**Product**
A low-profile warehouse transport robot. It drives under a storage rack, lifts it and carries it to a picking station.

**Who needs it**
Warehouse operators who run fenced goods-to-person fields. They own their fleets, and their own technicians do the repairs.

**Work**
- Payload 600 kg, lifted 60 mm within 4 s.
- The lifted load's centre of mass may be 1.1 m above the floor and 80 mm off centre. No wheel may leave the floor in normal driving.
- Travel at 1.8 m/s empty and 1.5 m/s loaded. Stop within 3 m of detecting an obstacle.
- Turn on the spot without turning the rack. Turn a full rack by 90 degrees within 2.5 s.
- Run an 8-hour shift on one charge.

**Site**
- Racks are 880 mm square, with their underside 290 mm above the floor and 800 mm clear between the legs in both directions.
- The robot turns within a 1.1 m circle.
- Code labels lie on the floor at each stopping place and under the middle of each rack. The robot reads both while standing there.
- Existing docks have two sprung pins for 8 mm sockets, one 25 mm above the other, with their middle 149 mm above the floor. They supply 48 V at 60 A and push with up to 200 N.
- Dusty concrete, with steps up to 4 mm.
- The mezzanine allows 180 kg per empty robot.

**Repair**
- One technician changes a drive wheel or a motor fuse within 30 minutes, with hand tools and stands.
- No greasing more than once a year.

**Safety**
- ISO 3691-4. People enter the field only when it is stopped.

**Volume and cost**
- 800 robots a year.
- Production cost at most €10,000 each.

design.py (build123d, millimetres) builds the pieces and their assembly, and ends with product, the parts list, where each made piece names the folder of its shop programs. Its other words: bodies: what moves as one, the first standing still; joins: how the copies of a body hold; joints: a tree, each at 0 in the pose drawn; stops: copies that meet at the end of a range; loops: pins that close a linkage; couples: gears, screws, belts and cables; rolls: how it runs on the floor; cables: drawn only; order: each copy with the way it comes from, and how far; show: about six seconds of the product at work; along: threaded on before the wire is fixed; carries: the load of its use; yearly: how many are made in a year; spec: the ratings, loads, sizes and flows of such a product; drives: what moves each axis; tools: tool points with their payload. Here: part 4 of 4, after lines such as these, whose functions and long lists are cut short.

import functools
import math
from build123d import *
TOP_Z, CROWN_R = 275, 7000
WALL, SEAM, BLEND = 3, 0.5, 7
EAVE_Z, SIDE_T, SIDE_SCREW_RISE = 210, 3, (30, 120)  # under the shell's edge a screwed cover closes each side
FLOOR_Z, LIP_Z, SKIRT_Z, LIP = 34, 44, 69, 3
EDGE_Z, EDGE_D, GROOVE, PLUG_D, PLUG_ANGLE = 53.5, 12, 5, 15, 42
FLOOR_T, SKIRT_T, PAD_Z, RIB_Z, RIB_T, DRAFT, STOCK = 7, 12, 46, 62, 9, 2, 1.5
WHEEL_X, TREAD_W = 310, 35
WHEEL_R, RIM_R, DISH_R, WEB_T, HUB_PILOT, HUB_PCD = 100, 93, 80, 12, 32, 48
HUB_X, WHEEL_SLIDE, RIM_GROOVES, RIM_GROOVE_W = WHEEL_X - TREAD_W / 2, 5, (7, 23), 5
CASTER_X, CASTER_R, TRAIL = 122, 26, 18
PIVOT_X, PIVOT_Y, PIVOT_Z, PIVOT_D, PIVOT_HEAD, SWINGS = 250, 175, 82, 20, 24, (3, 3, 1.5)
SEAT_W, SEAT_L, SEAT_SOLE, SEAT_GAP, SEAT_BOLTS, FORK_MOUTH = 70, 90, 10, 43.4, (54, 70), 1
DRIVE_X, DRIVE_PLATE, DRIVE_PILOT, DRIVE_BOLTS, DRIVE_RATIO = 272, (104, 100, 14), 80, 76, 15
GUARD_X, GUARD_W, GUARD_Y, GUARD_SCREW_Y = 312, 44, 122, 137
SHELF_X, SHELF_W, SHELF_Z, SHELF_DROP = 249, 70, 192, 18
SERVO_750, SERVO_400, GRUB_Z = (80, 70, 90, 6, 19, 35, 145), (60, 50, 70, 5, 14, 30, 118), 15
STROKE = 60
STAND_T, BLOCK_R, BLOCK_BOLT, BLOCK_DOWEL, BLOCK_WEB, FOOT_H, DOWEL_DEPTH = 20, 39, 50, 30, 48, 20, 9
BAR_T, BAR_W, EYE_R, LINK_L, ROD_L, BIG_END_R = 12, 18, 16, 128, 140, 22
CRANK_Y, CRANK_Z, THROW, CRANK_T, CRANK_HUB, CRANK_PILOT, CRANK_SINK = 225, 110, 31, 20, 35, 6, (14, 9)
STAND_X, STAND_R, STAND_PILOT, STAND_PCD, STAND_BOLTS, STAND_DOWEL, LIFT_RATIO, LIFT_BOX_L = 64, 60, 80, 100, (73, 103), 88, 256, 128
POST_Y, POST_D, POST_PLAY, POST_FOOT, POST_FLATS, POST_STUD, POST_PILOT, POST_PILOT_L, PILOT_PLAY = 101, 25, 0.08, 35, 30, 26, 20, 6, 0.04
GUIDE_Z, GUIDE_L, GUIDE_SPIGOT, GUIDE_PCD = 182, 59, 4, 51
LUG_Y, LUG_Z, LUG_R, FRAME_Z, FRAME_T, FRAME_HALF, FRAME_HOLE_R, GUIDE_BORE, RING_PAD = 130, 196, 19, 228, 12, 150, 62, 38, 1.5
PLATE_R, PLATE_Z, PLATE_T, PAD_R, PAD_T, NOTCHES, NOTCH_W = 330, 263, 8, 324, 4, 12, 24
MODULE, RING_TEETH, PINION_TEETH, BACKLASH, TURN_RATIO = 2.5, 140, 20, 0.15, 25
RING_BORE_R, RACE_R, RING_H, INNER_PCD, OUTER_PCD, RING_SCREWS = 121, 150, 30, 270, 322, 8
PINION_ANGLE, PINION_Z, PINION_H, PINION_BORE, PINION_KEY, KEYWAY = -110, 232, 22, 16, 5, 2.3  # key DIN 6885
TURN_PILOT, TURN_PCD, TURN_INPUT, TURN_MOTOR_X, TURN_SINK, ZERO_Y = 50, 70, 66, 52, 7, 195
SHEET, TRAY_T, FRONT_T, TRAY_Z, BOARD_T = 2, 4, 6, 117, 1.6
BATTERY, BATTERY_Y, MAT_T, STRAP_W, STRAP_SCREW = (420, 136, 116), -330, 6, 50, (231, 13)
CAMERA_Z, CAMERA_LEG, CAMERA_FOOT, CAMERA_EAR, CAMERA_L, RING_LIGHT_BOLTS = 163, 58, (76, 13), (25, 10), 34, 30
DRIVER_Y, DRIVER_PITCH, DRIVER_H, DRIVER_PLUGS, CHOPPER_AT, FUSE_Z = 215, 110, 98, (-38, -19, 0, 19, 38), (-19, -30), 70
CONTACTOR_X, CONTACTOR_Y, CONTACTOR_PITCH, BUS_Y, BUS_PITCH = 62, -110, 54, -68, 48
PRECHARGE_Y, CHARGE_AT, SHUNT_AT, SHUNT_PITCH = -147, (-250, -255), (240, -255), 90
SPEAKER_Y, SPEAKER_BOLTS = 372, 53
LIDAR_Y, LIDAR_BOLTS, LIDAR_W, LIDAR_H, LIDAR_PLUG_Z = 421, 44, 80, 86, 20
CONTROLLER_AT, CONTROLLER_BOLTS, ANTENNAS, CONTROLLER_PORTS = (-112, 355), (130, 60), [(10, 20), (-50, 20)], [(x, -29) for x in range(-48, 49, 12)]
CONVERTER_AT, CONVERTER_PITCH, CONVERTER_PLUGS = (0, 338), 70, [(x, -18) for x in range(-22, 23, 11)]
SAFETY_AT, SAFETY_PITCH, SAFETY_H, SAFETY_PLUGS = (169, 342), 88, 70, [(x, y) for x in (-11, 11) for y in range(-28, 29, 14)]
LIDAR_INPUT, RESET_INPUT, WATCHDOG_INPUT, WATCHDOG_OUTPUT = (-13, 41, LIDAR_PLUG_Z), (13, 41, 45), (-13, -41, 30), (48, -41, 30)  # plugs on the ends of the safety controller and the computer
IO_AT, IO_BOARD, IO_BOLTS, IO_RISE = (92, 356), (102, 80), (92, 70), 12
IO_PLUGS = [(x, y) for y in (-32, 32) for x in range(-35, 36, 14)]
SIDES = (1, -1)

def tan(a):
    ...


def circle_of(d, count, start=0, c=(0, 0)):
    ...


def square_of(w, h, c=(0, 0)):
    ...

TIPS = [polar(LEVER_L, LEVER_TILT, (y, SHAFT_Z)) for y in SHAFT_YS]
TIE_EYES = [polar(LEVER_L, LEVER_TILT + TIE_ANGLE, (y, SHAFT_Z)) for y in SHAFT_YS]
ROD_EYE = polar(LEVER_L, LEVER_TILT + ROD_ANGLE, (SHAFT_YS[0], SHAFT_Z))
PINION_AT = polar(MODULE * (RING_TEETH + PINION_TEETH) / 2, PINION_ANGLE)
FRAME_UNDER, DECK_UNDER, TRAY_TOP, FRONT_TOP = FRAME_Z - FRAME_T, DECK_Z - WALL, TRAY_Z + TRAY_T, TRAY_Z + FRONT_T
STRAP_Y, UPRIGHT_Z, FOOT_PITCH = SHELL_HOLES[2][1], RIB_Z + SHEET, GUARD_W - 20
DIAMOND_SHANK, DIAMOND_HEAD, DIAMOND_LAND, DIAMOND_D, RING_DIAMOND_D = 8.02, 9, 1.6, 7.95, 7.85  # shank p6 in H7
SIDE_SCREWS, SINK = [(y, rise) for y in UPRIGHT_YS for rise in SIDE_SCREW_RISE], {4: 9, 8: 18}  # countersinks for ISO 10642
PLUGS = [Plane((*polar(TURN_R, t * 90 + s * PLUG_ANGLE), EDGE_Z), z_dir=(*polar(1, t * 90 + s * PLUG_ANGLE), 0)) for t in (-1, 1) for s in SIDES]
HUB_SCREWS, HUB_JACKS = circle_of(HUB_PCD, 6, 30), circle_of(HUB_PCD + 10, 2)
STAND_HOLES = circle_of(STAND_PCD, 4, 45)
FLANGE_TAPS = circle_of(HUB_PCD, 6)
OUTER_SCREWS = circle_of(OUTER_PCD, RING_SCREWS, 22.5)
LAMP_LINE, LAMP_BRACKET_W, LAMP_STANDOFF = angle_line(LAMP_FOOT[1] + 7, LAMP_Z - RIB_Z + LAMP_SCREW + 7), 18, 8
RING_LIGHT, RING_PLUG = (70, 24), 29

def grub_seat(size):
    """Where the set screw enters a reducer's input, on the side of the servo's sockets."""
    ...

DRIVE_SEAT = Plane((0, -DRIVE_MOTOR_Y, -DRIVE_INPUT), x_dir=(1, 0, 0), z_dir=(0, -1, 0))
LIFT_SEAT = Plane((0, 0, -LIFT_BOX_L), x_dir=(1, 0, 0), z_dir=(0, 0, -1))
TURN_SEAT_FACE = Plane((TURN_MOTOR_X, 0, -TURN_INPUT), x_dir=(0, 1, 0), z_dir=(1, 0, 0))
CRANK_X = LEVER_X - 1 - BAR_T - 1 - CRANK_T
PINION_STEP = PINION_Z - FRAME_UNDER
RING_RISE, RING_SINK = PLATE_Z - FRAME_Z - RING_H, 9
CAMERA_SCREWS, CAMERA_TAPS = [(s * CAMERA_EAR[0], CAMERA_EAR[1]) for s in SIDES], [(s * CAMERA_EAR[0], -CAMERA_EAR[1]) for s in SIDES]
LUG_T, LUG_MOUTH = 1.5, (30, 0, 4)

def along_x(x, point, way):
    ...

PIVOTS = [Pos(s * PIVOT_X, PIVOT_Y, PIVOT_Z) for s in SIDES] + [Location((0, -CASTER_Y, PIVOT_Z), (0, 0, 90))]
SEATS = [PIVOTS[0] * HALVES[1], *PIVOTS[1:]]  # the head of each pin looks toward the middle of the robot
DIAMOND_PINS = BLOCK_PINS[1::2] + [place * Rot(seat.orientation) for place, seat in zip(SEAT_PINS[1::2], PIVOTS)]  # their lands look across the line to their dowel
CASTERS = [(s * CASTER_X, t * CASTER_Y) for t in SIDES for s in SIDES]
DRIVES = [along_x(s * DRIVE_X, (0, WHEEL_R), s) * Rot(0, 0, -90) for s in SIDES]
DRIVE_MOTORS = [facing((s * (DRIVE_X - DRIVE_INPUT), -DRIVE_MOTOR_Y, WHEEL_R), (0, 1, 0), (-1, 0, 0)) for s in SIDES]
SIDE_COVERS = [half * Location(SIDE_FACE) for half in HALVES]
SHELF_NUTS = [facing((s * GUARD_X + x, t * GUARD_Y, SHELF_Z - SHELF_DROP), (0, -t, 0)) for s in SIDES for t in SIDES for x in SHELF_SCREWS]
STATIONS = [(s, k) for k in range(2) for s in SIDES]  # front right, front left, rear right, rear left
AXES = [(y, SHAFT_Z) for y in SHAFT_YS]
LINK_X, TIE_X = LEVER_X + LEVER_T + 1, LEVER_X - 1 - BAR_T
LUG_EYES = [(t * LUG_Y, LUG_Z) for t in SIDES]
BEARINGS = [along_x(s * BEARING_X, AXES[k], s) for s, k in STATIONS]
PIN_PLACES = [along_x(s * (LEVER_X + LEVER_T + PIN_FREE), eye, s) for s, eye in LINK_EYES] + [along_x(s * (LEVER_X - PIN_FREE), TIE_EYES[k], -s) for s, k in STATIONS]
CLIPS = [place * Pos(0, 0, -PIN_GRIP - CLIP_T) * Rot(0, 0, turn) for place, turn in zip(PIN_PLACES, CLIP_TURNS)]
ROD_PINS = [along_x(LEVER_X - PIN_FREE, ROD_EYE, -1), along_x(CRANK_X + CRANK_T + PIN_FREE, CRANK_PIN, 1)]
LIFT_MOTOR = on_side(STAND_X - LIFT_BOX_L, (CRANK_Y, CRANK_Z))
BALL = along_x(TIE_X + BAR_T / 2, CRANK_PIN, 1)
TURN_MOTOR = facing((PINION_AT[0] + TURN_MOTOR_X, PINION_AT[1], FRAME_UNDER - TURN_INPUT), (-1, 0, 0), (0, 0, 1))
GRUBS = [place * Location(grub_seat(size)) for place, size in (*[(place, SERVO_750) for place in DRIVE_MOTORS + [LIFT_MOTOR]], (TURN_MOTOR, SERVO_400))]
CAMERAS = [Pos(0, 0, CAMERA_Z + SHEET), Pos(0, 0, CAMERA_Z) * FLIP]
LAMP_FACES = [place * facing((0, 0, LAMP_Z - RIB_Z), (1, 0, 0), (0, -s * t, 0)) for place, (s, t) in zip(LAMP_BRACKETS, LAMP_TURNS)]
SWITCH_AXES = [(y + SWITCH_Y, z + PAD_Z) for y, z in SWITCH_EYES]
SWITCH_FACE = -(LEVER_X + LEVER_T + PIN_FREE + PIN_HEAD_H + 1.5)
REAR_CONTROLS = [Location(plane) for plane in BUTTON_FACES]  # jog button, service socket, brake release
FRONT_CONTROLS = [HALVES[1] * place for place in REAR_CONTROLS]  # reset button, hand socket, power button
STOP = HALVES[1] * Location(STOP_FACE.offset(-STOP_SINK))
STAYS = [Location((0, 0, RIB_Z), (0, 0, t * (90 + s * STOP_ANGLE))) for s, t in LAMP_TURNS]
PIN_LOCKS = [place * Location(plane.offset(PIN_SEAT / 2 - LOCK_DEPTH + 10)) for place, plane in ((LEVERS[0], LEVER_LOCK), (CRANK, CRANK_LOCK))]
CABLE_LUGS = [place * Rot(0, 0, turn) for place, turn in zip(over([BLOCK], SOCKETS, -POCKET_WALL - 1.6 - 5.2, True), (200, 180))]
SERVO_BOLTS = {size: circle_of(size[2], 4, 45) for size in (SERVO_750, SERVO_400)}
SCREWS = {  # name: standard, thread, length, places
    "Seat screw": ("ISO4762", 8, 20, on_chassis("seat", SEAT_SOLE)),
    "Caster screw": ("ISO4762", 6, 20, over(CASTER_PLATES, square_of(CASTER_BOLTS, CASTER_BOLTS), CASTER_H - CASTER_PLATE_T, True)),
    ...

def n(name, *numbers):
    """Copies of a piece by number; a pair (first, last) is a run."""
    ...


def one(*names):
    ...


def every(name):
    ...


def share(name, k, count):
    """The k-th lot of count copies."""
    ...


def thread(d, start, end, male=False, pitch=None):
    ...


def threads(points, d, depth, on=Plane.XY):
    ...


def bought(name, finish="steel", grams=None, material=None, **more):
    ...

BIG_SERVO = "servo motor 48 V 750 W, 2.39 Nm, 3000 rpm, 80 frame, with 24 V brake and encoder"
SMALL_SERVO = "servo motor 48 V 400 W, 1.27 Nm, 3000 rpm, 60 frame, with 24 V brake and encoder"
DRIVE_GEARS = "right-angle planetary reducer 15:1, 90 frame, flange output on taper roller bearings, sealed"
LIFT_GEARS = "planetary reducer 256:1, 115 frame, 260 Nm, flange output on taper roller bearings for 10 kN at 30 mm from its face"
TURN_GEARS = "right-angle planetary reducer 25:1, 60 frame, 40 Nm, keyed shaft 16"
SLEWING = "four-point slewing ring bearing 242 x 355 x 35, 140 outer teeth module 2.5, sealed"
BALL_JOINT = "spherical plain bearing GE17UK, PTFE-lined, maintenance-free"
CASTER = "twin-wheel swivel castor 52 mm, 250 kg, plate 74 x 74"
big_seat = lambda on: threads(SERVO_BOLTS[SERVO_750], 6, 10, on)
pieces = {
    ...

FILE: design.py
    "Stop well": bought("sunk dish 70 mm for a 22 mm emergency stop button", "#f0c800 plastic", 14, "PA6"),
    "Button nut": bought("panel nut M19x1", "chrome", 4, threads=[thread(19, (0, 0, 0), (0, 0, 3), pitch=1)]),
    "Stop nut": bought("panel nut M22x1.5", "chrome", 6, threads=[thread(22, (0, 0, 0), (0, 0, 4), pitch=1.5)]),
    "Pivot bush": bought("flanged PTFE-lined plain bush 20 x 23 x 16.5", "bronze", 16),
    "Link bush": bought("flanged PTFE-lined plain bush 17 x 19 x 12", "bronze", 7),
    "Guide bush": bought("flanged graphite bronze guide bush 25 x 40 x 63, with spigot 38", "bronze", 500),
    "Buffer": bought("buffer ring 24 x 34 x 5, 70 Shore A", "black rubber", 3, "rubber NBR"),
    "Bearing outer ring": bought("ball bearing 6206-2RS, 30 x 62 x 16", grams=130),
    "Bearing inner ring": bought("ball bearing 6206-2RS, 30 x 62 x 16", grams=70),
    "Ball joint outer ring": bought(BALL_JOINT, grams=19),
    "Ball joint inner ring": bought(BALL_JOINT, grams=19),
    "Caster plate": bought(CASTER, "zinc steel", 370),
    "Caster fork": bought(CASTER, "black paint", 250),
    "Caster wheels": bought(CASTER, "#1e1e1e plastic", 250),
    "Drive reducer": bought(DRIVE_GEARS, "aluminium", 3900, threads=big_seat(DRIVE_SEAT)),
    "Drive output": bought(DRIVE_GEARS, grams=1400, threads=threads(HUB_SCREWS, 8, 16, Plane.XY.offset(HUB_X - DRIVE_X))),
    "Drive input": bought(DRIVE_GEARS, grams=200, threads=threads([(0, 0)], 6, 6, grub_seat(SERVO_750))),
    "Drive motor": bought(BIG_SERVO, "black paint", 3100),
    "Drive motor shaft": bought(BIG_SERVO, grams=380),
    "Lift reducer": bought(LIFT_GEARS, "aluminium", 7900, threads=threads(STAND_HOLES, 10, 18) + big_seat(LIFT_SEAT)),
    "Lift output": bought(LIFT_GEARS, grams=1500, threads=threads(FLANGE_TAPS, 8, 16, Plane.XY.offset(CRANK_X - STAND_X))),
    "Lift input": bought(LIFT_GEARS, grams=250, threads=threads([(0, 0)], 6, 6, grub_seat(SERVO_750))),
    "Lift motor": bought(BIG_SERVO, "black paint", 3100),
    "Lift motor shaft": bought(BIG_SERVO, grams=380),
    "Turn reducer": bought(TURN_GEARS, "aluminium", 1500, threads=threads(circle_of(TURN_PCD, 4, 45), 5, 10) + threads(SERVO_BOLTS[SERVO_400], 5, 10, TURN_SEAT_FACE)),
    "Turn output": bought(TURN_GEARS, grams=300, threads=threads([(0, 0)], 5, 13, Plane.XY.offset(PINION_STEP + PINION_H - 0.5))),
    "Turn input": bought(TURN_GEARS, grams=100, threads=threads([(0, 0)], 6, 6, grub_seat(SERVO_400))),
    "Turn motor": bought(SMALL_SERVO, "black paint", 1550),
    "Turn motor shaft": bought(SMALL_SERVO, grams=150),
    "Slewing inner ring": bought(SLEWING, grams=5700),
    "Slewing outer ring": bought(SLEWING, grams=5500, threads=threads(OUTER_SCREWS, 8, 16, Plane.XY.offset(RING_RISE + RING_H))),
    "Zero switch": bought("inductive proximity switch M8x1, 24 V, range 2 mm, 52 long", "chrome", 20, threads=[thread(8, (0, 0, 0), (0, 0, -52), True, 1)]),
    "Limit switch": bought("inductive proximity switch M8x1, 24 V, range 2 mm, 28 long", "chrome", 12, threads=[thread(8, (0, 0, 0), (0, 0, -28), True, 1)]),
    "Camera": bought("code-reading camera 24 V 3 W with lens", "black paint", 120, threads=threads(CAMERA_TAPS, 4, 5, Plane.XY.offset(5)) + threads(square_of(RING_LIGHT_BOLTS, RING_LIGHT_BOLTS), 3, 7, Plane.XY.offset(CAMERA_L))),
    "Servo driver": bought("servo driver 48 V, 20 A rated, 60 A peak, CAN, with 30 A blade fuse, 24 V logic supply, safe torque off, quick stop input, encoder output, separately fed brake output and brake chopper", "dark grey paint", 450),
    "Contactor": bought("DC contactor 100 A, coil 24 V 3 W with suppressor, mirror contact", "black plastic", 190),
    "Precharge resistor": bought("precharge resistor 22 ohm, aluminium case, for pulses of 100 J", "aluminium", 30),
    "Brake resistor": bought("brake resistor 2.5 ohm, aluminium case, for pulses of 2 kJ", "aluminium", 180),
    "Safety controller": bought("safety controller 24 V 3 W, PL e, with inputs for a two-channel stop, a scanner, 8.2 kOhm edges, a watchdog, a monitored reset, encoders and mirror contacts, and six safe outputs", "#e6c41e plastic", 230),
    "Distribution block": bought("two-pole distribution block 125 A, finger-safe", "grey plastic", 90),
    "Speaker": bought("loudspeaker 8 ohm 5 W, 66 square", "black paint", 120),
    "Battery": bought("lithium-ion battery 48 V 36 Ah, charged at 60 A, with BMS protection, thermistor, remote on-off input, 100 A fuse, a second output with 10 A fuse, charge input with 80 A fuse, a hand-charge input with blocking diode and 20 A fuse that wakes the BMS, and two handles", "#28406e paint", 14000),
    "Controller": bought("vehicle computer 24 V 15 W with inertial unit, Wi-Fi, CAN and watchdog output", "dark grey paint", 650, threads=threads(ANTENNAS, 6, 8, Plane.XY.offset(48))),
    "Antenna": bought("Wi-Fi rod antenna 2.4 and 5 GHz", "black plastic", 10, threads=[thread(6, (0, 0, 0), (0, 0, -6), True)]),
    "Converter": bought("DC converter 48 V to 24 V 6 A, with two fused inputs that diodes keep apart", "aluminium", 200),
    "Lidar": bought("safety laser scanner 24 V 6 W, type 3, PL d, switchable protective fields to 3 m, two safe outputs and data port", "black plastic", 500, threads=threads(square_of(LIDAR_BOLTS, LIDAR_BOLTS), 4, 8, Plane.XY.offset(8))),
    "Tray post": bought("hexagon spacer M6 x 55, male-female", "zinc steel", 35, threads=[thread(6, (0, 0, 0), (0, 0, -10), True), *threads([(0, 0)], 6, 12, Plane.XY.offset(TRAY_Z - RIB_Z))]),
    "Shell post": bought("hexagon spacer M5 x 130, male-female", "zinc steel", 55, threads=[thread(5, (0, 0, 0), (0, 0, -6), True), *threads([(0, 0)], 5, 12, Plane.XY.offset(DECK_UNDER - FRONT_TOP))]),
    "End washer": bought("washer ISO 7094, 11 x 34 x 3", "zinc steel", 19),
    "Pinion washer": bought("washer 5.5 x 22 x 2", "zinc steel", 6),
    "Shell washer": bought("washer ISO 7093, 5.3 x 15 x 1", "zinc steel", 1),
    "Terminal washer": bought("washer ISO 7093, 6.4 x 18 x 1.6", "zinc steel", 3),
    "Cable lug": bought("insulated crimp lug M6, 10 mm2", "silver", 5, "copper"),
    "Cable tie": bought("cable tie 3.6 x 250", "black plastic", 1, "PA6", flexible=True),
    "Diamond pin": bought(f"diamond dowel pin, hardened and ground, 8 p6 x 16, head {DIAMOND_D}", grams=5),
    "Ring diamond pin": bought(f"diamond dowel pin, hardened and ground, 8 p6 x 20, head {RING_DIAMOND_D}", grams=6),
    "Pin clip": {"bought": "DIN6799 12"},
    **{name: {"bought": standard} for name, standard in {
        "Pivot set screw": "ISO4026 M6x12", "Input set screw": "ISO4026 M6x6", "Pin set screw": "ISO4026 M6x10",
        "Ring dowel": "ISO2338 8x20", "Block dowel": "ISO2338 8x16", "Seat dowel": "ISO2338 8x16", "Lug nut": "ISO7040 M6", "Plate screw": "ISO10642 M8x20", "Cover screw": "ISO10642 M4x12",
        "Switch nut": "ISO4035 M8x1", "Terminal nut": "ISO4032 M6", "Pocket nut": "ISO4032 M3", "Strap nut": "CLINCH M6", "Shell nut": "CLINCH M5", "Wire guide nut": "CLINCH M4",
        "Lamp standoff": f"STANDOFF M3x{LAMP_STANDOFF}", "Board standoff": f"STANDOFF M3x{IO_RISE}"}.items()},
    **{name: {"bought": f"{standard} M{d}x{length}"} for name, (standard, d, length, _) in SCREWS.items()},
}

X, Y, Z = [1, 0, 0], [0, 1, 0], [0, 0, 1]
BACK, BELOW = [0, -1, 0], [0, 0, -1]
HANDS, ENDS = ("right", "left"), ("front", "rear")
CORNERS = [f"{end} {hand}" for end in ENDS for hand in HANDS]
ROCKERS, LEVER_NAMES = one("Right rocker", "Left rocker", "Caster beam"), ["Drive lever-1", *n("Lift lever", (1, 3))]
MOTOR_NUMBER = {"Drive": 0, "Lift": 2, "Turn": 3}
DOWELS, FRAME_DOWELS = n("Block dowel", (1, 3)) + n("Seat dowel", (1, 3)) + n("Diamond pin", (1, len(DIAMOND_PINS))), one("Ring dowel", "Ring diamond pin")
CARRIERS = ["right rocker", "left rocker", "caster beam", "caster beam"]
bodies, joints, joins, loops, couples, stops = {"chassis": ["Chassis-1"]}, [], [], [], [], []


def hinge(name, on, copies, at, axis, **more):
    bodies[name] = copies
    joints.append({"name": name, "type": "hinge", "on": on, "moves": name, "at": list(at), "axis": axis, **more})


def join(kind, *pairs):
    joins.extend([a, b, kind] for a, b in pairs)


def gearmotor(name, on, kind, k, place, drives, ratio):
    """The rotor of a servo, which follows the output of its reducer."""
    shaft, sleeve, output = (f"{kind} {part}-{k}" for part in ("motor shaft", "input", "output"))
    hinge(name, on, [shaft, sleeve, f"Input set screw-{MOTOR_NUMBER[kind] + k}"], place.position, list(Plane(place).z_dir))
    couples.append({"follows": name, "drive": drives, "ratio": ratio, "between": [sleeve, output], "unit": True})


# Suspension and wheels
for k, (name, copy) in enumerate(zip(CARRIERS, ROCKERS)):
    casters = [k + 1] if k < 2 else [3, 4]
    carried = [copy, *share("Pivot bush", k, 2), *n("Caster plate", *casters), *[c for j in casters for c in share("Caster screw", j - 1, 4)]]
    if k < 2:
        carried += [*n("Drive reducer", k + 1), *n("Drive motor", k + 1), *share("Reducer screw", k, 4), *share("Motor screw", k, 4)]
    hinge(name, "chassis", carried, PIVOTS[k].position, X if k < 2 else Y, range=[-SWINGS[k], SWINGS[k]], holds_by="load")
    stops += [{"joint": name, "at": s * SWINGS[k], "between": [copy, f"Pivot seat-{k + 1}"]} for s in SIDES]
    join("press", *[(bush, copy) for bush in share("Pivot bush", k, 2)])
for k, (hand, s) in enumerate(zip(HANDS, SIDES)):
    hinge(f"{hand} wheel", CARRIERS[k], [*n("Wheel hub", k + 1), *n("Tread", k + 1), *n("Drive output", k + 1), *share("Wheel screw", k, 6)], (s * WHEEL_X, 0, WHEEL_R), X)
    gearmotor(f"{hand} rotor", CARRIERS[k], "Drive", k + 1, DRIVE_MOTORS[k], f"{hand} wheel", DRIVE_RATIO)
    join("overmould", (f"Tread-{k + 1}", f"Wheel hub-{k + 1}"))
for k, (corner, (x, y)) in enumerate(zip(CORNERS, CASTERS)):
    hinge(f"{corner} swivel", CARRIERS[k], n("Caster fork", k + 1), (x, y, 60), Z)
    hinge(f"{corner} caster", f"{corner} swivel", n("Caster wheels", k + 1), (x - math.copysign(TRAIL, x), y, CASTER_R), Y)

# Lift. The limit switches see the head of a link pin over the last 3 mm of the stroke, and the servo stops there by its encoder
bodies["lift frame"] = [*one("Lift frame", "Slewing inner ring", "Turn reducer", "Turn motor", "Zero switch"), *n("Guide bush", 1, 2), *FRAME_DOWELS, *n("Link pin", (5, 8)), *n("Pin clip", (5, 8)),
                        *n("Switch nut", 5, 6), *every("Guide screw"), *every("Ring screw"), *every("Turn reducer screw"), *every("Turn motor screw"), "Pinion guard-1", *every("Pinion guard screw")]
joints.append({"name": "lift", "type": "slide", "on": "chassis", "moves": "lift frame", "at": [0, POST_Y, GUIDE_Z - GUIDE_L / 2], "axis": Z, "range": [0, STROKE]})
stops += [{"joint": "lift", "at": at, "between": ["Guide bush-1", buffer]} for at, buffer in zip((0, STROKE), n("Buffer", 1, 3))]
join("press", *zip(n("Buffer", (1, 4)), n("Guide post", 1, 2, 1, 2)))
for k, end in enumerate(ENDS):
    pins = [2 * k + 1, 2 * k + 2, 2 * k + 9, 2 * k + 10]
    hinge(f"{end} shaft", "chassis", [f"Lift shaft-{k + 1}", *LEVER_NAMES[2 * k:2 * k + 2], *[c for name in ("Bearing inner ring", "Spacer", "End washer", "Shaft screw") for c in share(name, k, 2)],
                                      *n("Link pin", *pins), *n("Pin clip", *pins), *(one("Rod pin", "Pin set screw") if k == 0 else [])], (0, *AXES[k]), X)
for j, (s, k) in enumerate(STATIONS):
    x, link = s * (LINK_X + BAR_T / 2), f"{CORNERS[j]} link"
    hinge(link, f"{ENDS[k]} shaft", [f"Lift link-{j + 1}", *n("Link bush", j + 1, j + 5)], (x, *TIPS[k]), X)
    loops.append({"between": [link, "lift frame"], "at": [x, *LUG_EYES[k]], "axis": X})
    join("press", *[(bush, f"Lift link-{j + 1}") for bush in n("Link bush", j + 1, j + 5)], (f"Link bush-{j + 9}", f"Tie rod-{j % 2 + 1}"),
         (f"Bearing outer ring-{j + 1}", f"Bearing block-{j % 2 + 1}"), (f"Bearing inner ring-{j + 1}", f"Lift shaft-{k + 1}"))
join("snap", *zip(n("Pin clip", (1, 12)), n("Link pin", (1, 12))))
for k, (hand, s) in enumerate(zip(HANDS, SIDES)):
    x = s * (TIE_X + BAR_T / 2)
    hinge(f"{hand} tie rod", "front shaft", [f"Tie rod-{k + 1}", *n("Link bush", k + 9, k + 11)], (x, *TIE_EYES[0]), X)
    loops.append({"between": [f"{hand} tie rod", "rear shaft"], "at": [x, *TIE_EYES[1]], "axis": X})
hinge("crank", "chassis", [*one("Crank", "Lift output", "Ball joint inner ring"), *every("Crank screw"), "Rod pin-2", "Pin set screw-2"], (STAND_X, CRANK_Y, CRANK_Z), X)
hinge("connecting rod", "front shaft", [*one("Connecting rod", "Ball joint outer ring"), "Link bush-13"], (TIE_X + BAR_T / 2, *ROD_EYE), X)
loops.append({"between": ["connecting rod", "crank"], "at": list(BALL.position), "axis": X})
gearmotor("lift rotor", "chassis", "Lift", 1, LIFT_MOTOR, "crank", LIFT_RATIO)
join("press", ("Link bush-13", "Connecting rod-1"), one("Ball joint outer ring", "Connecting rod"), *[(dowel, "Lift frame-1") for dowel in FRAME_DOWELS],
     *[(dowel, "Chassis-1") for dowel in DOWELS])

# Turntable
hinge("turntable", "lift frame", [*one("Slewing outer ring", "Top plate", "Top pad", "Camera window"), *n("Plate screw", (1, RING_SCREWS)), *every("Window screw")], (0, 0, FRAME_Z + 17.5), Z)
hinge("pinion", "lift frame", one("Pinion", "Turn output", "Pinion washer", "Pinion screw"), (*PINION_AT, FRAME_UNDER), Z)
couples.append({"follows": "pinion", "drive": "turntable", "ratio": -RING_TEETH / PINION_TEETH, "between": one("Pinion", "Slewing outer ring")})
gearmotor("turn rotor", "lift frame", "Turn", 1, TURN_MOTOR, "pinion", TURN_RATIO)

join("glue", one("Top pad", "Top plate"), one("Battery mat", "Battery tray"), one("Strap cushion", "Battery strap"), *[(socket, "Contact block-1") for socket in n("Charging socket", 1, 2)],
     *[(edge, "Chassis-1") for edge in n("Safety edge", 1, 2)], *zip(n("Cover lip", 1, 2), n("Side cover", 1, 2)),
     *[(f"{lens}-{k + 1}", panel) for k, panel in enumerate(one("Rear panel", "Front panel")) for lens in ("Right lens", "Left lens")])
join("tie", *zip(n("Cable tie", (1, 6)), n("Wire guide", 1, 1, 1, 2, 2, 2)))
join("press", one("Socket insert", "Service socket"), *[(nut, "Battery tray-1") for nut in n("Strap nut", (1, 4))], *zip(n("Shell nut", (1, 6)), n("Wheel guard", 1, 1, 2, 2) + n("Battery strap", 1, 1)),
     *zip(n("Wire guide nut", (1, 8)), n("Wheel guard", *[1] * 4, *[2] * 4)), *zip(n("Lamp standoff", (1, 8)), n("Lamp bracket", 1, 1, 2, 2, 3, 3, 4, 4)), *[(standoff, "Front tray-1") for standoff in n("Board standoff", (1, 4))])


def put(copies, way=Z, travel=40):
    return {"put": copies, "from": [round(v, 4) for v in way], "travel": travel}


def put_by(copies, *moves):
    """The moves lead from its place outward."""
    return {"put": copies, "path": [[round(v, 2) for v in move] for move in moves]}


def group(name, steps, way=Z, travel=250):
    return [{"group": name, "steps": steps}, put([f"@{name}"], way, travel)]


def outward(place, sign=1):
    return list(Plane(place).z_dir * sign)


def each(copies, places, travel=40, sign=1):
    return [put([copy], outward(place, sign), travel) for copy, place in zip(copies, places)]


def servo_steps(kind, k, place, fasteners):
    way, number = outward(place, -1), MOTOR_NUMBER[kind] + k
    return [put([f"{kind} motor-{k}", f"{kind} motor shaft-{k}"], way, 60), put(fasteners, way, 150), put(n("Input set screw", number), outward(GRUBS[number - 1]), 50)]


def reducer(kind, k=1):
    return [f"{kind} {part}-{k}" for part in ("reducer", "output", "input")]


def suspension_steps(k):
    steps = [put([ROCKERS[k]]), *each(share("Pivot bush", k, 2), [PIVOTS[k] * along_x(0, (0, 0), s) for s in SIDES], 25)]
    for j in [k] if k < 2 else [2, 3]:
        steps += [put([f"Caster {part}-{j + 1}" for part in ("plate", "fork", "wheels")], BELOW), put(share("Caster screw", j, 4), BELOW, 70)]
    if k < 2:
        inside = outward(DRIVES[k], -1)
        steps += [put(reducer("Drive", k + 1), inside, 60), put(share("Reducer screw", k, 4), inside, 110), *servo_steps("Drive", k + 1, DRIVE_MOTORS[k], share("Motor screw", k, 4))]
    return group(f"{CARRIERS[k]} unit", steps) + [put(n("Pivot pin", k + 1), Plane(SEATS[k]).x_dir, SEAT_W + 2), put(n("Pivot set screw", k + 1))]


def wheel_steps(k):
    wheel = [put(n("Wheel hub", k + 1)), put(n("Tread", k + 1))]  # the tread is moulded onto the hub
    return [{"group": f"{HANDS[k]} wheel", "steps": wheel}, put_by([f"@{HANDS[k]} wheel"], (SIDES[k] * WHEEL_SLIDE, 0, 0), (0, 0, -180)), put(share("Wheel screw", k, 6), outward(DRIVES[k]))]


def block_steps(k):
    bearings = [put([f"Bearing {ring} ring-{j + 1}" for ring in ("outer", "inner")], outward(BEARINGS[j], -1), 25) for j in (k, k + 2)]
    return group(f"{HANDS[k]} block", [put(n("Bearing block", k + 1)), *bearings], outward(BEARINGS[k]), 60)


def shaft_steps():
    steps = [*block_steps(0), put(n("Lift shaft", 1, 2), LEFT, 60), *block_steps(1)]
    for j, place in enumerate(BEARINGS):
        steps += [put([copy], outward(place)) for copy in (f"Spacer-{j + 1}", LEVER_NAMES[j], f"End washer-{j + 1}", f"Shaft screw-{j + 1}")]
        steps += bar_steps(f"Lift link-{j + 1}", n("Link bush", j + 1, j + 5), outward(place, -1)) + pin_steps(j + 1)
    return group("lift shafts", steps) + [put(every("Block screw"), Z, 70)]


def pin_steps(*numbers):
    return [step for j in numbers for step in (put(n("Link pin", j), outward(PIN_PLACES[j - 1]), 38), put(n("Pin clip", j), Plane(CLIPS[j - 1]).x_dir, 20))]


def bar_steps(copy, bushes, way, more=()):
    return group(f"{copy} bushed", [put([copy]), put(bushes, way, 15), *more])


def panel_steps(k):
    way, controls = (BACK, Y)[k], [n("Button", 2 * k + 1), (one("Service socket", "Socket insert"), one("Hand socket"))[k], n("Button", 2 * k + 2)]
    nuts, places = share("Button nut", k, 3), (REAR_CONTROLS, FRONT_CONTROLS)[k]
    steps = [put(one(("Rear panel", "Front panel")[k])), put(n("Right lens", k + 1) + n("Left lens", k + 1), way, 140)]
    steps += [put(copies, outward(place), 50) for copies, place in zip(controls, places)] + each(nuts, places, 45, -1)
    return group(f"{ENDS[1 - k]} end", steps, way, 160) + [put(share("Panel screw", k, 4))]


def side_steps(k):
    s, place, name = SIDES[k], SIDE_COVERS[k], f"{HANDS[k]} side"
    swing = {"at": [round(v, 2) for v in (place * Pos(0, EAVE_Z - SKIRT_Z - SEAM)).position], "axis": [0, -s, 0], "angle": 8}
    return [{"group": name, "steps": [put(n("Side cover", k + 1)), put(n("Cover lip", k + 1), outward(place, -1), 10)]},
            {**put_by([f"@{name}"], (1.5 * s, 0, -14), (30 * s, 0, 0)), "turn": swing}, put(share("Cover screw", k, len(SIDE_SCREWS)), outward(place), 20)]


LEFT = [-1, 0, 0]
order = [
    put(one("Chassis")), put(DOWELS), put(n("Pivot seat", (1, 3))), put(every("Seat screw")),
    *suspension_steps(0), *suspension_steps(1), *suspension_steps(2),
    *shaft_steps(),
    *bar_steps("Tie rod-1", n("Link bush", 9, 11), X), *bar_steps("Tie rod-2", n("Link bush", 10, 12), LEFT), *pin_steps(9, 10, 11, 12),
    *group("lift gearmotor", [put(one("Motor stand")), put(reducer("Lift"), LEFT, 70), put(every("Lift reducer screw"), X), *servo_steps("Lift", 1, LIFT_MOTOR, share("Motor screw", 2, 4)),
                              put(one("Crank"), X, 20), put(every("Crank screw"), X)]),
    put(one("Stand spacer"), Z, 60), put(every("Lap screw"), LEFT, 65), put(every("Stand screw")),
    *bar_steps("Connecting rod-1", n("Link bush", 13), X, [put(one("Ball joint outer ring", "Ball joint inner ring"), X, 15)]),
    *each(n("Rod pin", 1, 2), ROD_PINS, 36), *each(n("Pin set screw", 1, 2), PIN_LOCKS, 15),
    put(one("Crank guard"), Z, 120), put(n("Bracket screw", 15, 16)),
    put(n("Guide post", 1, 2)), put(n("Buffer", 1, 2), Z, 140),
    put(one("Distribution block", "Speaker", "Precharge resistor", "Brake resistor") + n("Contactor", (1, 3)), Z, 150), put(every("Contactor screw") + every("Speaker screw")),
    *group("cameras", [put(one("Camera bracket")), put(n("Camera", 1)), put(n("Camera", 2), BELOW, 110),
                       *[put(copies, outward(place), 60) for k, place in enumerate(CAMERAS) for copies in (share("Camera screw", k, 2), n("Ring light", k + 1), share("Ring light screw", k, 4))]]),
    put(n("Bracket screw", (1, 4))),
    *group("limit switches", [put(one("Switch bracket")), put(n("Limit switch", 1, 2), LEFT), put(n("Switch nut", 1, 3), X, 20), put(n("Switch nut", 2, 4), LEFT, 20)]), put(n("Bracket screw", 5, 6)),
    *group("lift head", [put(one("Lift frame")), put(n("Guide bush", 1, 2), BELOW), put(every("Guide screw"), BELOW, 80), put(FRAME_DOWELS),
                         *group("turn gearmotor", [put(reducer("Turn")), *servo_steps("Turn", 1, TURN_MOTOR, every("Turn motor screw"))], BELOW, 60), put(every("Turn reducer screw")),
                         put(one("Slewing inner ring", "Slewing outer ring")), put(every("Ring screw")), *[put(one(name)) for name in ("Pinion", "Pinion washer", "Pinion screw", "Pinion guard")], put(every("Pinion guard screw")),
                         put(one("Zero switch"), BELOW, 60), put(n("Switch nut", 5)), put(n("Switch nut", 6), BELOW, 20)]),
    *pin_steps(5, 6, 7, 8), put(n("Buffer", 3, 4)), put(n("End washer", 5, 6)), put(every("Post screw")),
    put(n("Servo driver", (1, 4)), Z, 150), put(every("Driver screw"), Z, 110), put(n("Tray post", (1, 8))),
    *[step for k, face in enumerate(LAMP_FACES) for step in group(f"lamp {k + 1}", [put(n("Lamp bracket", k + 1)), put(share("Lamp standoff", k, 2), outward(face, -1)), put(n("Lamp board", k + 1), outward(face)), put(share("Board screw", k, 2), outward(face))])],
    put(n("Bracket screw", (7, 14))),
    *[put_by([copy], (0, 0, 5), Plane(place).x_dir * -26, (0, 0, 170)) for copy, place in zip(n("Panel stay", (1, 3)) + one("Stop bracket"), STAYS)], put(every("Stay screw")),
    *group("battery bay", [put(one("Battery tray")), put(n("Strap nut", (1, 4)), BELOW),
                           *group("charging port", [put(one("Charging pocket")), *group("contacts", [put(one("Contact block")), put(n("Charging socket", 1, 2), Y, 30)], BACK, 70),
                                                    put(every("Ear screw") + n("Terminal washer", 1, 2), Y, 20), put(n("Terminal nut", 1, 2), Y, 20)], BACK),
                           put(n("Pocket screw", 1, 2), BACK, 50), put(n("Pocket screw", 3, 4), Y, 20), put(n("Pocket nut", 1, 2), Y, 20), put(n("Pocket nut", 3, 4), BACK, 50),
                           put(n("Cable lug", 1, 2), Y, 20), put(n("Lug nut", 1, 2), Y, 20)]),
    put(share("Tray screw", 1, 4)),
    *group("electronics", [put(one("Front tray")), put(n("Board standoff", (1, 4)), BELOW), put(one("Lidar", "Controller", "Converter", "Safety controller", "IO board")), put(every("Lidar screw"), BELOW),
                           put(every("Unit screw") + n("Board screw", (9, 12)), Z, 60), put(n("Antenna", 1, 2) + n("Shell post", 1, 2))]),
    put(share("Tray screw", 0, 4)),
    *[step for k, hand in enumerate(HANDS) for step in group(f"{hand} guard", [put(n("Wheel guard", k + 1)), put(share("Shell nut", k, 2), BELOW), *each(share("Wire guide nut", k, 4), SHELF_NUTS[4 * k:], 10),
                                                                             put(n("Wire guide", k + 1), outward(DRIVES[k], -1), 50), *each(share("Wire guide screw", k, 4), SHELF_NUTS[4 * k:], 15, -1)])],
    put(n("Cover upright", (1, 8)), Z, 170), put(every("Guard screw")), {"put": n("Cable tie", (1, 6)), "in_place": "tied"}, *wheel_steps(0), *wheel_steps(1),
    put(n("Safety edge", 1), BACK, 150), put(n("Safety edge", 2), Y, 150), *panel_steps(0), *panel_steps(1),
    put(one("Stop well"), outward(STOP), 30), put(one("Stop button"), outward(STOP), 65), put_by(one("Stop nut"), Plane(STOP).z_dir * -38, (0, 0, 120)),
    put(one("Battery mat"), Z, 160), put(one("Battery"), Z, 160),
    *group("strap", [put(one("Battery strap")), put(n("Shell nut", 5, 6), BELOW), put(one("Strap cushion"), BELOW, 150)]), put(every("Strap screw")),
    *group("top", [put(one("Top plate")), put(one("Top pad")), put(one("Camera window"), BELOW), put(every("Window screw"), BELOW)], Z, 40), put(n("Plate screw", (1, RING_SCREWS))),
    *[put_by([copy], (0, 0, 5), (0, t * 480, 0)) for copy, t in zip(n("Shell", 1, 2), (-1, 1))], put(n("Shell washer", (1, 8))), put(every("Shell screw")),
    *side_steps(0), *side_steps(1),
]

# The harness. Supply rails:
#   48 V, 100 A fuse, 16 mm2: battery -> two contactors in series -> distribution block -> four servo drivers (2.5 mm2; 18 A, 55 A for a second).
#     Each driver's 30 A fuse sits at its end of that lead, which is under 1 m long and enclosed (IEC 60204-1, 7.2.8), behind a side cover.
#     The second contactor closes 0.5 s after the first, when the resistor across it has charged the drivers with 2.5 A at most.
#   48 V, 60 A, 80 A fuse, 10 mm2: charging sockets -> charge contactor -> battery; ten minutes give 480 Wh. The contactor closes only at the dock, and opens when the charger has stopped.
#   48 V, 15 A, 20 A fuse, 2.5 mm2: hand socket -> the battery's hand-charge input, past no contactor, so that a flat or tripped pack wakes and charges. Its diode keeps the socket dead.
#   48 V, 4 A: hand socket's small contacts -> the converter's second input. A rescue pack there works the brake release, with the battery dead or out.
#   24 V, 6 A: the battery's 10 A output -> converter -> controller (speaker, cameras, ring lights, the drivers' logic), IO board (lamps, switches, charge contactor)
#     and safety controller (lidar, main contactors, safe torque off, the four brakes).
# The power button goes straight to the battery's on-off input, which switches all its outputs. The battery's plug, under the rear shell, isolates it.
# Rear drivers: the wheel motors, and on the right one's chopper the brake resistor. Front left: the lift motor. Front right: the turn motor.
# Each motor has an encoder cable, and a power cable with the brake's pair.
# CAN, with 24 V for the drivers' logic: controller -> IO board; controller -> front left -> rear left driver -> battery; controller -> front right -> rear right driver.
# IO board inputs: both limit switches, the zero switch, the jog button and the safety controller's state.
# Safety controller inputs: the lidar's two safe outputs; the controller's watchdog pulses; the stop button's two contacts, each on its own pair; both safety edges;
# the reset button; the brake release; the mirror contact of each main contactor. It picks the lidar's field by the wheels' speed.
# A safety cable down each side brings the drivers quick stop, two channels of safe torque off and the brakes' only supply, and takes back the wheels' encoders.
# The lidar, a silent watchdog, the stop button or an edge starts a watched ramp of 1.0 m/s2. From 2.09 m/s that takes 2.45 m with 0.12 s of delay, within the 3 m field.
# At standstill, after 2.1 s at most, or at once if the ramp fails, the safety controller cuts torque, brake supply and both contactors (stop category 1).
# It latches: torque comes back only when every input is clear and the reset button is pressed and let go. The brake release feeds the wheels' brakes alone.
cables = []
BLACK, RED, ORANGE, YELLOW, GREEN, GREY, VIOLET = "black rubber", "#b42020 plastic", "#e07818 plastic", "#e6c41e plastic", "#2e8040 plastic", "grey plastic", "#6a3c96 plastic"


def run(d, corners, body="chassis"):
    """Points and directions along a polyline whose corners are bent at 3.5 diameters."""
    corners = [Vector(*p) for p in corners]
    ways = [(b - a).normalized() for a, b in zip(corners, corners[1:])]
    points = [(corners[0], ways[0])]
    for corner, before, after in zip(corners[1:], ways, ways[1:]):
        reach = 3.5 * d * tan(before.get_angle(after) / 2)
        points += [(corner - before * reach, before), (corner + after * reach, after)]
    points.append((corners[-1], ways[-1]))
    return [[body, [round(v, 2) for v in p], [round(v, 4) for v in way]] for k, (p, way) in enumerate(points) if not k or (p - points[k - 1][0]).length > 1]


def cable(d, finish, *corners, then=None):
    """then: the moving body that the cable goes on to after a free loop, and its corners there."""
    cables.append({"d": d, "finish": finish, "through": run(d, corners) + (run(d, then[1:], then[0]) if then else [])})


def spot(place, *point):
    return tuple((place * Pos(*point)).position)


def rise(point, z):
    return [point, (*point[:2], z)]


def drop(point, z):
    return rise(point, z)[::-1]


def lane(s, k, layer, *ys):
    """Points in one of six lanes on a wire guide, counted from the inside."""
    return [(s * (SHELF_X + 10 * k - 25), y, level(layer)) for y in ys]


def level(layer):
    return SHELF_Z + 5 + 10 * layer


def io_plug(k):
    return spot(Pos(*IO_AT, TRAY_Z + IO_RISE), *IO_PLUGS[k], BOARD_T + 7)


def port(k):
    return spot(Pos(*CONTROLLER_AT, FRONT_TOP), *CONTROLLER_PORTS[k], 53)


def converter_plug(k):
    return spot(Pos(*CONVERTER_AT, FRONT_TOP), *CONVERTER_PLUGS[k], 34)


def safety_plug(k):
    return spot(Pos(*SAFETY_AT, FRONT_TOP), *SAFETY_PLUGS[k], SAFETY_H)


def end_plug(at, plug, reach):
    """Out of the end of a unit on the front tray."""
    return [spot(Pos(*at, FRONT_TOP) * Pos(0, math.copysign(out, plug[1]), 0), *plug) for out in (0, reach)]


def lidar_plug(s):
    return (s * (LIDAR_W / 2 + 4), LIDAR_Y - 12, FRONT_TOP + LIDAR_PLUG_Z)

def driver_plug(s, t, k, shift=0):
    """Plugs are counted from the middle of the robot toward its end."""
    return (s * (GUARD_X - 5 + shift), t * (DRIVER_Y + DRIVER_PLUGS[k]), RIB_Z + DRIVER_H)


def battery_plug(x, y, z):
    return spot(Pos(-BATTERY[0] / 2 - 15, BATTERY_Y - 36, TRAY_TOP + MAT_T + 75), x, y, z)


def motor_plugs(place, size):
    return spot(place, 0, size[0] / 2 + 12, 41 - size[6]), spot(place, 0, size[0] / 2 + 6, 13 - size[6])


def behind(place, depth, z):
    """Down from z, and into the back of a panel part."""
    return [*drop(spot(place, 0, 0, -depth - 22), z), spot(place, 0, 0, -depth)]


def lamp_plug(k, z):
    return behind(LAMP_FACES[k], 7 - LAMP_STANDOFF, z)


def edge_plug(k, z):
    return behind(Location(PLUGS[k]), SKIRT_T + GROOVE + 1 - EDGE_D / 2, z)


def across_front(start, y, z, x):
    """Up from a plug on the front tray, and across behind it to x."""
    return [*rise(start, z), (start[0], y, z), (x, y, z)]


RISER_X, STUD_Z, STUD_TOP, BUS_TOP, CROSSING_Y, NOSE_Y = 175, RIB_Z + 55, RIB_Z + 58, RIB_Z + 34, 282, 400
GAP_Z = RIB_Z + BLOCK_WEB + 10  # cables pass between the bearing blocks and the tie rods

# Battery, charging sockets, contactors, resistors and distribution block
STUD_Y = (CONTACTOR_Y + 10, CONTACTOR_Y - 10)
cable(7, RED, battery_plug(-9, 18, -4), *lane(-1, 1, 0, STUD_Y[0]), *drop((-RISER_X, STUD_Y[0], STUD_Z), level(0)), (-CONTACTOR_X - 4, STUD_Y[0], STUD_Z))  # battery plus
cable(7, RED, (4 - CONTACTOR_X, STUD_Y[1] - 1, STUD_Z), *[(x, STUD_Y[1] - 12, STUD_Z) for x in (-25, 25)], (CONTACTOR_X - 4, STUD_Y[1] - 1, STUD_Z))
cable(7, RED, (CONTACTOR_X - 3, STUD_Y[0] + 3, STUD_Z), *drop((9, BUS_Y, BUS_TOP), 124))
cable(7, BLACK, battery_plug(1, 18, 6), *lane(-1, 0, 1, BUS_Y), *drop((-RISER_X, BUS_Y, 124), level(1)), *drop((-9, BUS_Y, BUS_TOP), 124))  # battery minus
for x, y, z in zip((-12, 12), STUD_Y, (135, 130)):
    cable(2.5, RED, *rise((x, PRECHARGE_Y, RIB_Z + 16), z), *drop((CONTACTOR_X, y, STUD_TOP), z))  # precharge resistor
cable(4, RED, (SHUNT_AT[0] + SHUNT_PITCH / 2 - 6, CHOPPER_AT[1] - DRIVER_Y, RIB_Z + 16), (GUARD_X + CHOPPER_AT[0] - 4, CHOPPER_AT[1] - DRIVER_Y, RIB_Z + 16))  # brake resistor
CHARGE_STUDS = [(CHARGE_AT[0] + s * 10, CHARGE_AT[1], STUD_TOP) for s in SIDES]
for place, finish, x, end, k in zip(CABLE_LUGS, (RED, BLACK), (4, -9), (CHARGE_STUDS[0], battery_plug(-9, 2, -15)), (2, 1)):
    leaving, z = [spot(place * Pos(12 * j, 0, 0), *LUG_MOUTH) for j in range(k)], place.position.Z
    cable(6, finish, *leaving, *[(battery_plug(x, 0, 0)[0], y, z) for y in (leaving[0][1], STRAP_Y)[:k]], *drop(end, z))
cable(6, RED, *rise(CHARGE_STUDS[1], 176), (-266, STRAP_Y, 176), battery_plug(-41, 11, -4), battery_plug(-17, 11, -4))
cable(5, BLACK, battery_plug(-9, 18, 6), *lane(-1, 1, 1, CROSSING_Y), (-40, CROSSING_Y, level(1)), *drop(converter_plug(0), level(1)))  # 48 V to the converter
cable(5, RED, *behind(FRONT_CONTROLS[1], 26, level(0))[::-1], *lane(-1, 3, 0, 280, -270), battery_plug(-40, 46, 9), battery_plug(-40, 4, 9), battery_plug(-17, 4, 9))  # hand charger
cable(3.5, RED, *behind(FRONT_CONTROLS[1] * Pos(-5.5, 0, 0), 26, 178)[::-1], (-190, 365, 178), (-30, 365, 178), *drop(converter_plug(1), 178))  # rescue pack
cable(4, RED, *rise(converter_plug(2), level(0)), (-30, 345, level(0)), (-60, 345, level(0)), *drop(port(6), level(0)))  # 24 V to the controller
cable(4, RED, *rise(converter_plug(3), 175), *drop(io_plug(6), 175))  # 24 V to the IO board
cable(4, RED, *rise(converter_plug(4), level(1) + 2), (40, 342, level(1) + 2), *drop(safety_plug(2), level(1) + 2))  # 24 V to the safety controller

# Servo drivers and motors
for k, s in enumerate(SIDES):
    for t, x, y, z in ((1, 5, -27, 90), (-1, 13, -35, 78)):
        cable(6, BLACK, (s * x, BUS_Y + 11, z), (s * x, y, z), (s * 56, y, z), (s * 90, y, GAP_Z), *rise((s * RISER_X, y, GAP_Z), level(2)), *lane(s, 5, 2, y, t * 130), *drop(driver_plug(s, t, 0), level(2)))
    cable(4, VIOLET, *rise(driver_plug(s, 1, 3, -5), level(3)), *lane(s, 5, 3, 200, -200), *drop(driver_plug(s, -1, 3, -5), level(3)))
    cable(5, YELLOW, *rise(driver_plug(s, 1, 4, -5), level(3)), *lane(s, 4, 3, 226, -226), *drop(driver_plug(s, -1, 4, -5), level(3)))
    for d, finish, plug, socket, z in zip((7, 4.5), (ORANGE, GREEN), (1, 2), motor_plugs(DRIVE_MOTORS[k], SERVO_750), (186, 178)):
        start = driver_plug(s, -1, plug)
        cable(d, finish, *rise(start, z), (start[0] - s * 4 * d, start[1] + d, z), then=(CARRIERS[k], *drop(socket, socket[2] + 4)))
for d, finish, plug, socket, z in zip((7, 4.5), (ORANGE, GREEN), (1, 2), motor_plugs(LIFT_MOTOR, SERVO_750), (188, 177)):
    cable(d, finish, *rise(driver_plug(-1, 1, plug), z), *drop(socket, z))
for k, (d, finish, socket) in enumerate(zip((6, 4.5), (ORANGE, GREEN), motor_plugs(TURN_MOTOR, SERVO_400))):  # their loops rise inside the opening of the deck
    y, x, z = 11 * k - 60, 84 + 10 * k, GAP_Z + 10
    cable(d, finish, *rise(driver_plug(1, 1, k + 1), level(0)), *lane(1, 1 - k, 0, DRIVER_Y + DRIVER_PLUGS[k + 1], y), *drop((RISER_X, y, z), level(0)), *rise((x, y, z), 165),
          then=("lift frame", (socket[0], socket[1] + 8, socket[2]), socket))

# CAN, cameras, lidar and speaker
cable(4, VIOLET, *rise(port(0), level(4)), *drop(driver_plug(-1, 1, 3, 5), level(4)))
cable(4, VIOLET, *rise(port(4), level(4)), (-100, CROSSING_Y - 12, level(4)), (200, CROSSING_Y - 12, level(4)), *drop(driver_plug(1, 1, 3, 5), level(4)))
cable(4, VIOLET, *rise(driver_plug(-1, -1, 3, 5), 189), (-224, -290, 189), battery_plug(1, 18, -12))
cable(4, VIOLET, *rise(port(5), level(2)), *drop(io_plug(7), level(2)))
for k, place in enumerate(CAMERAS):
    socket, x = spot(place, -23, 0, 17), -44 - 7 * k
    cable(4.5, GREY, socket, (x, 0, socket[2]), (x, 100, socket[2]), (x, 180, level(0) - 4), *drop(port(2 - k), level(0) - 4))
    cable(2.5, GREY, *[spot(place, *p) for p in ((23, 0, 17), (38, 0, 17), (38, RING_PLUG, 17), (0, RING_PLUG, 17), (0, RING_PLUG, CAMERA_L - 6))])
cable(4, GREY, lidar_plug(-1), *rise((-62, *lidar_plug(-1)[1:]), level(1)), *drop(port(7), level(1)))  # the lidar's data
cable(3, GREY, (-19, SPEAKER_Y, PAD_Z + 24), (-47, SPEAKER_Y, PAD_Z + 24), *rise((-47, LIDAR_Y, PAD_Z + 24), level(1)), *drop(port(8), level(1)))  # speaker

# Switches, buttons, lamps and the charge contactor
for k, (y, z) in enumerate(SWITCH_AXES):
    x, top, out = SWITCH_FACE - 28, level(3) - 5 * k, 16 - 5 * k
    cable(3, BLACK, *across_front(io_plug(1 - k), CROSSING_Y + 7 * k - 2, top, x - out), (x - out, y + 30, top), (x - out, y, z), (x, y, z))  # down past the end of the wire guide
cable(3, BLACK, *rise(io_plug(2), level(1) + 6), *[(x, CROSSING_Y + 9, level(1) + 6) for x in (95, -244)], *lane(-1, 2, 1, 250, CHARGE_AT[1] + 24), (-244, CHARGE_AT[1] + 24, 170), *drop((CHARGE_AT[0], CHARGE_AT[1] + 15, RIB_Z + 50), 140))  # charge contactor
cable(3, BLACK, *rise(io_plug(3), level(2)), (110, CROSSING_Y, level(2)), (110, 240, level(2)), then=("lift frame", (15, ZERO_Y, 188), *drop((0, ZERO_Y, PLATE_Z - 53.5), 188)))  # zero switch
cable(3.5, BLACK, *rise(io_plug(4), level(1)), *lane(1, 1, 1, 236, -60), *lane(1, 2, 1, -110, -250), *behind(REAR_CONTROLS[0], 32, level(1)))  # jog button
cable(4, VIOLET, *rise(port(3), level(5) - 3), (-110, CROSSING_Y - 20, level(5) - 3), (190, CROSSING_Y - 20, level(5) - 3), *lane(1, 2, 3, 200), *lane(1, 2, 0, 100, -250), *behind(REAR_CONTROLS[1], 26, level(0)))  # service socket
cable(3.5, GREY, *rise(io_plug(5), level(2)), *lane(1, 4, 2, 240), *lane(1, 4, 1, 150, -150), *lane(1, 4, 2, -250), *lamp_plug(0, level(2)))
cable(3.5, GREY, *rise(io_plug(8), level(2) + 5), (40, NOSE_Y - 6, level(2) + 5), (-185, NOSE_Y - 14, level(2) + 5), *lane(-1, 4, 2, 290), *lane(-1, 4, 1, 200, -270), *lamp_plug(1, level(1)))
cable(3.5, GREY, *rise(io_plug(9), level(3)), (-185, NOSE_Y - 12, level(3)), (-250, 310, level(3)), *lamp_plug(3, level(3)))
cable(3.5, GREY, *rise(io_plug(10), level(0) - 12), (130, NOSE_Y, level(0) - 12), (200, NOSE_Y - 12, level(0) - 12), *lamp_plug(2, level(0) - 12))
cable(3.5, BLACK, *behind(FRONT_CONTROLS[2], 32, level(1))[::-1], *lane(-1, 3, 1, 280, -260), (-245, -320, level(3) + 4), *drop(battery_plug(-8, 4, 15), level(3) + 4))  # power button

# Safety controller
cable(3.5, RED, *rise(safety_plug(0), level(1) + 5), (120, CROSSING_Y + 9, level(1) + 5), (90, CROSSING_Y + 9, level(0) + 3), (-224, CROSSING_Y + 9, level(0) + 3), *lane(-1, 0, 0, 240, -82),
      *drop((-RISER_X, -82, GAP_Z), level(0)), (-94, -82, GAP_Z), (-94, -96, BUS_TOP), (-CONTACTOR_X - 18, CONTACTOR_Y + 9, BUS_TOP))  # first contactor
cable(3.5, RED, *rise(safety_plug(5), level(1)), (185, 262, level(1) - 6), *lane(1, 0, 1, 200, -82), *drop((RISER_X, -82, GAP_Z), level(1)), (94, -82, GAP_Z), (94, -96, BUS_TOP), (CONTACTOR_X + 18, CONTACTOR_Y + 9, BUS_TOP))  # second contactor
cable(5, YELLOW, *rise(safety_plug(1), level(3) + 5), *[(x, CROSSING_Y - 4, level(3) + 5) for x in (110, -240)], *drop(driver_plug(-1, 1, 4, 5), level(3) + 5))
cable(5, YELLOW, *rise(safety_plug(8), level(4)), *drop(driver_plug(1, 1, 4, 5), level(4)))
cable(3, GREY, *rise(safety_plug(3), level(1)), *drop(io_plug(11), level(1)))  # its state, to the IO board
cable(6, YELLOW, lidar_plug(1), *end_plug(SAFETY_AT, LIDAR_INPUT, lidar_plug(1)[1] - SAFETY_AT[1] - LIDAR_INPUT[1])[::-1])  # the lidar's supply, field choice and safe outputs
cable(3.5, YELLOW, *end_plug(CONTROLLER_AT, WATCHDOG_OUTPUT, 27), *end_plug(SAFETY_AT, WATCHDOG_INPUT, 14)[::-1])  # watchdog
cable(5, YELLOW, *rise(safety_plug(4), level(3)), (210, 370, level(3)), *behind(STOP, 42, level(3)))  # stop button
RESET_LEAD = end_plug(SAFETY_AT, RESET_INPUT, 19)
cable(3.5, YELLOW, RESET_LEAD[0], *rise(RESET_LEAD[1], level(2) - 2), (-190, RESET_LEAD[1][1], level(2) - 2), *behind(FRONT_CONTROLS[0], 32, level(2) - 2))  # reset button
cable(3.5, BLACK, *rise(safety_plug(6), level(1)), *lane(1, 3, 1, 254, -250), *behind(REAR_CONTROLS[2], 32, level(1)))  # brake release
cable(3, BLACK, *rise(safety_plug(7), level(1)), *lane(1, 5, 1, 262, -270), *edge_plug(0, level(1)))
cable(3, BLACK, *rise(safety_plug(9), level(2)), *edge_plug(3, level(2)))


def travel(distance):
    """The robot runs forward, and its casters swing round and roll behind their swivels."""
    turns = {"swivel": 90, "caster": round(math.degrees(distance / CASTER_R))}
    return {"roll": distance, **{f"{corner} {name}": math.copysign(angle, x) for corner, (x, y) in zip(CORNERS, CASTERS) for name, angle in turns.items()}}


product = {
    "name": "Shelf-carrying warehouse robot",
    "yearly": 800,
    "pieces": pieces, "bodies": bodies, "joins": joins, "joints": joints, "loops": loops, "couples": couples, "stops": stops, "cables": cables, "order": order,
    "rolls": {"along": Y, "wheels": [["right wheel", "Tread-1"], ["left wheel", "Tread-2"]]},
    "drives": [
        # Loaded, the drivers start at 0.6 m/s2 and brake at 1.0, with 38 Nm a wheel, which keeps the rack level; the peak is for starting over a sill
        *[{"joint": f"{hand} wheel", "by": n("Drive motor", k + 1) + n("Drive motor shaft", k + 1), "rated": 33, "peak": 95, "speed": 1200, "brake": True} for k, hand in enumerate(HANDS)],
        # The reducer's 260 Nm, and 400 for a moment, at mid-stroke, where the crank lifts 32.5 mm a radian; the driver limits the motor to these
        {"joint": "lift", "by": one("Lift motor", "Lift motor shaft"), "rated": 7300, "peak": 11500, "speed": 30, "brake": True},
        {"joint": "turntable", "by": one("Turn motor", "Turn motor shaft"), "rated": 195, "peak": 400, "speed": 100, "brake": True},
    ],
    "tools": [{"on": "Top pad-1", "at": [0, 0, TOP_Z], "payload_kg": 600}],
    "carries": [{"on": ["Top pad-1"], "newtons": 5900}],
    "spec": {"size": [702, 950, 275], "grams": 144000, "volts": 48, "watts": 1500, "run_hours": 8,  # 1500 W with both wheels at their rating, 200 W over a shift
             "loads": [{"on": "Stop button-1", "newtons": 150, "way": [round(v, 4) for v in outward(STOP, -1)]}, {"on": "Contact block-1", "newtons": 200, "way": Y},
                       {"on": "Battery-1", "newtons": 700, "way": BACK}, {"on": "Side cover-1", "newtons": 200, "way": LEFT}]},
    "show": [
        {"move": travel(400), "seconds": 1},
        {"move": {"lift": STROKE}, "seconds": 2},
        {"move": {"turntable": 90}, "seconds": 1},
        {"move": travel(1000), "seconds": 1.2},
        {"move": {"lift": 0}, "seconds": 2},
    ],
}
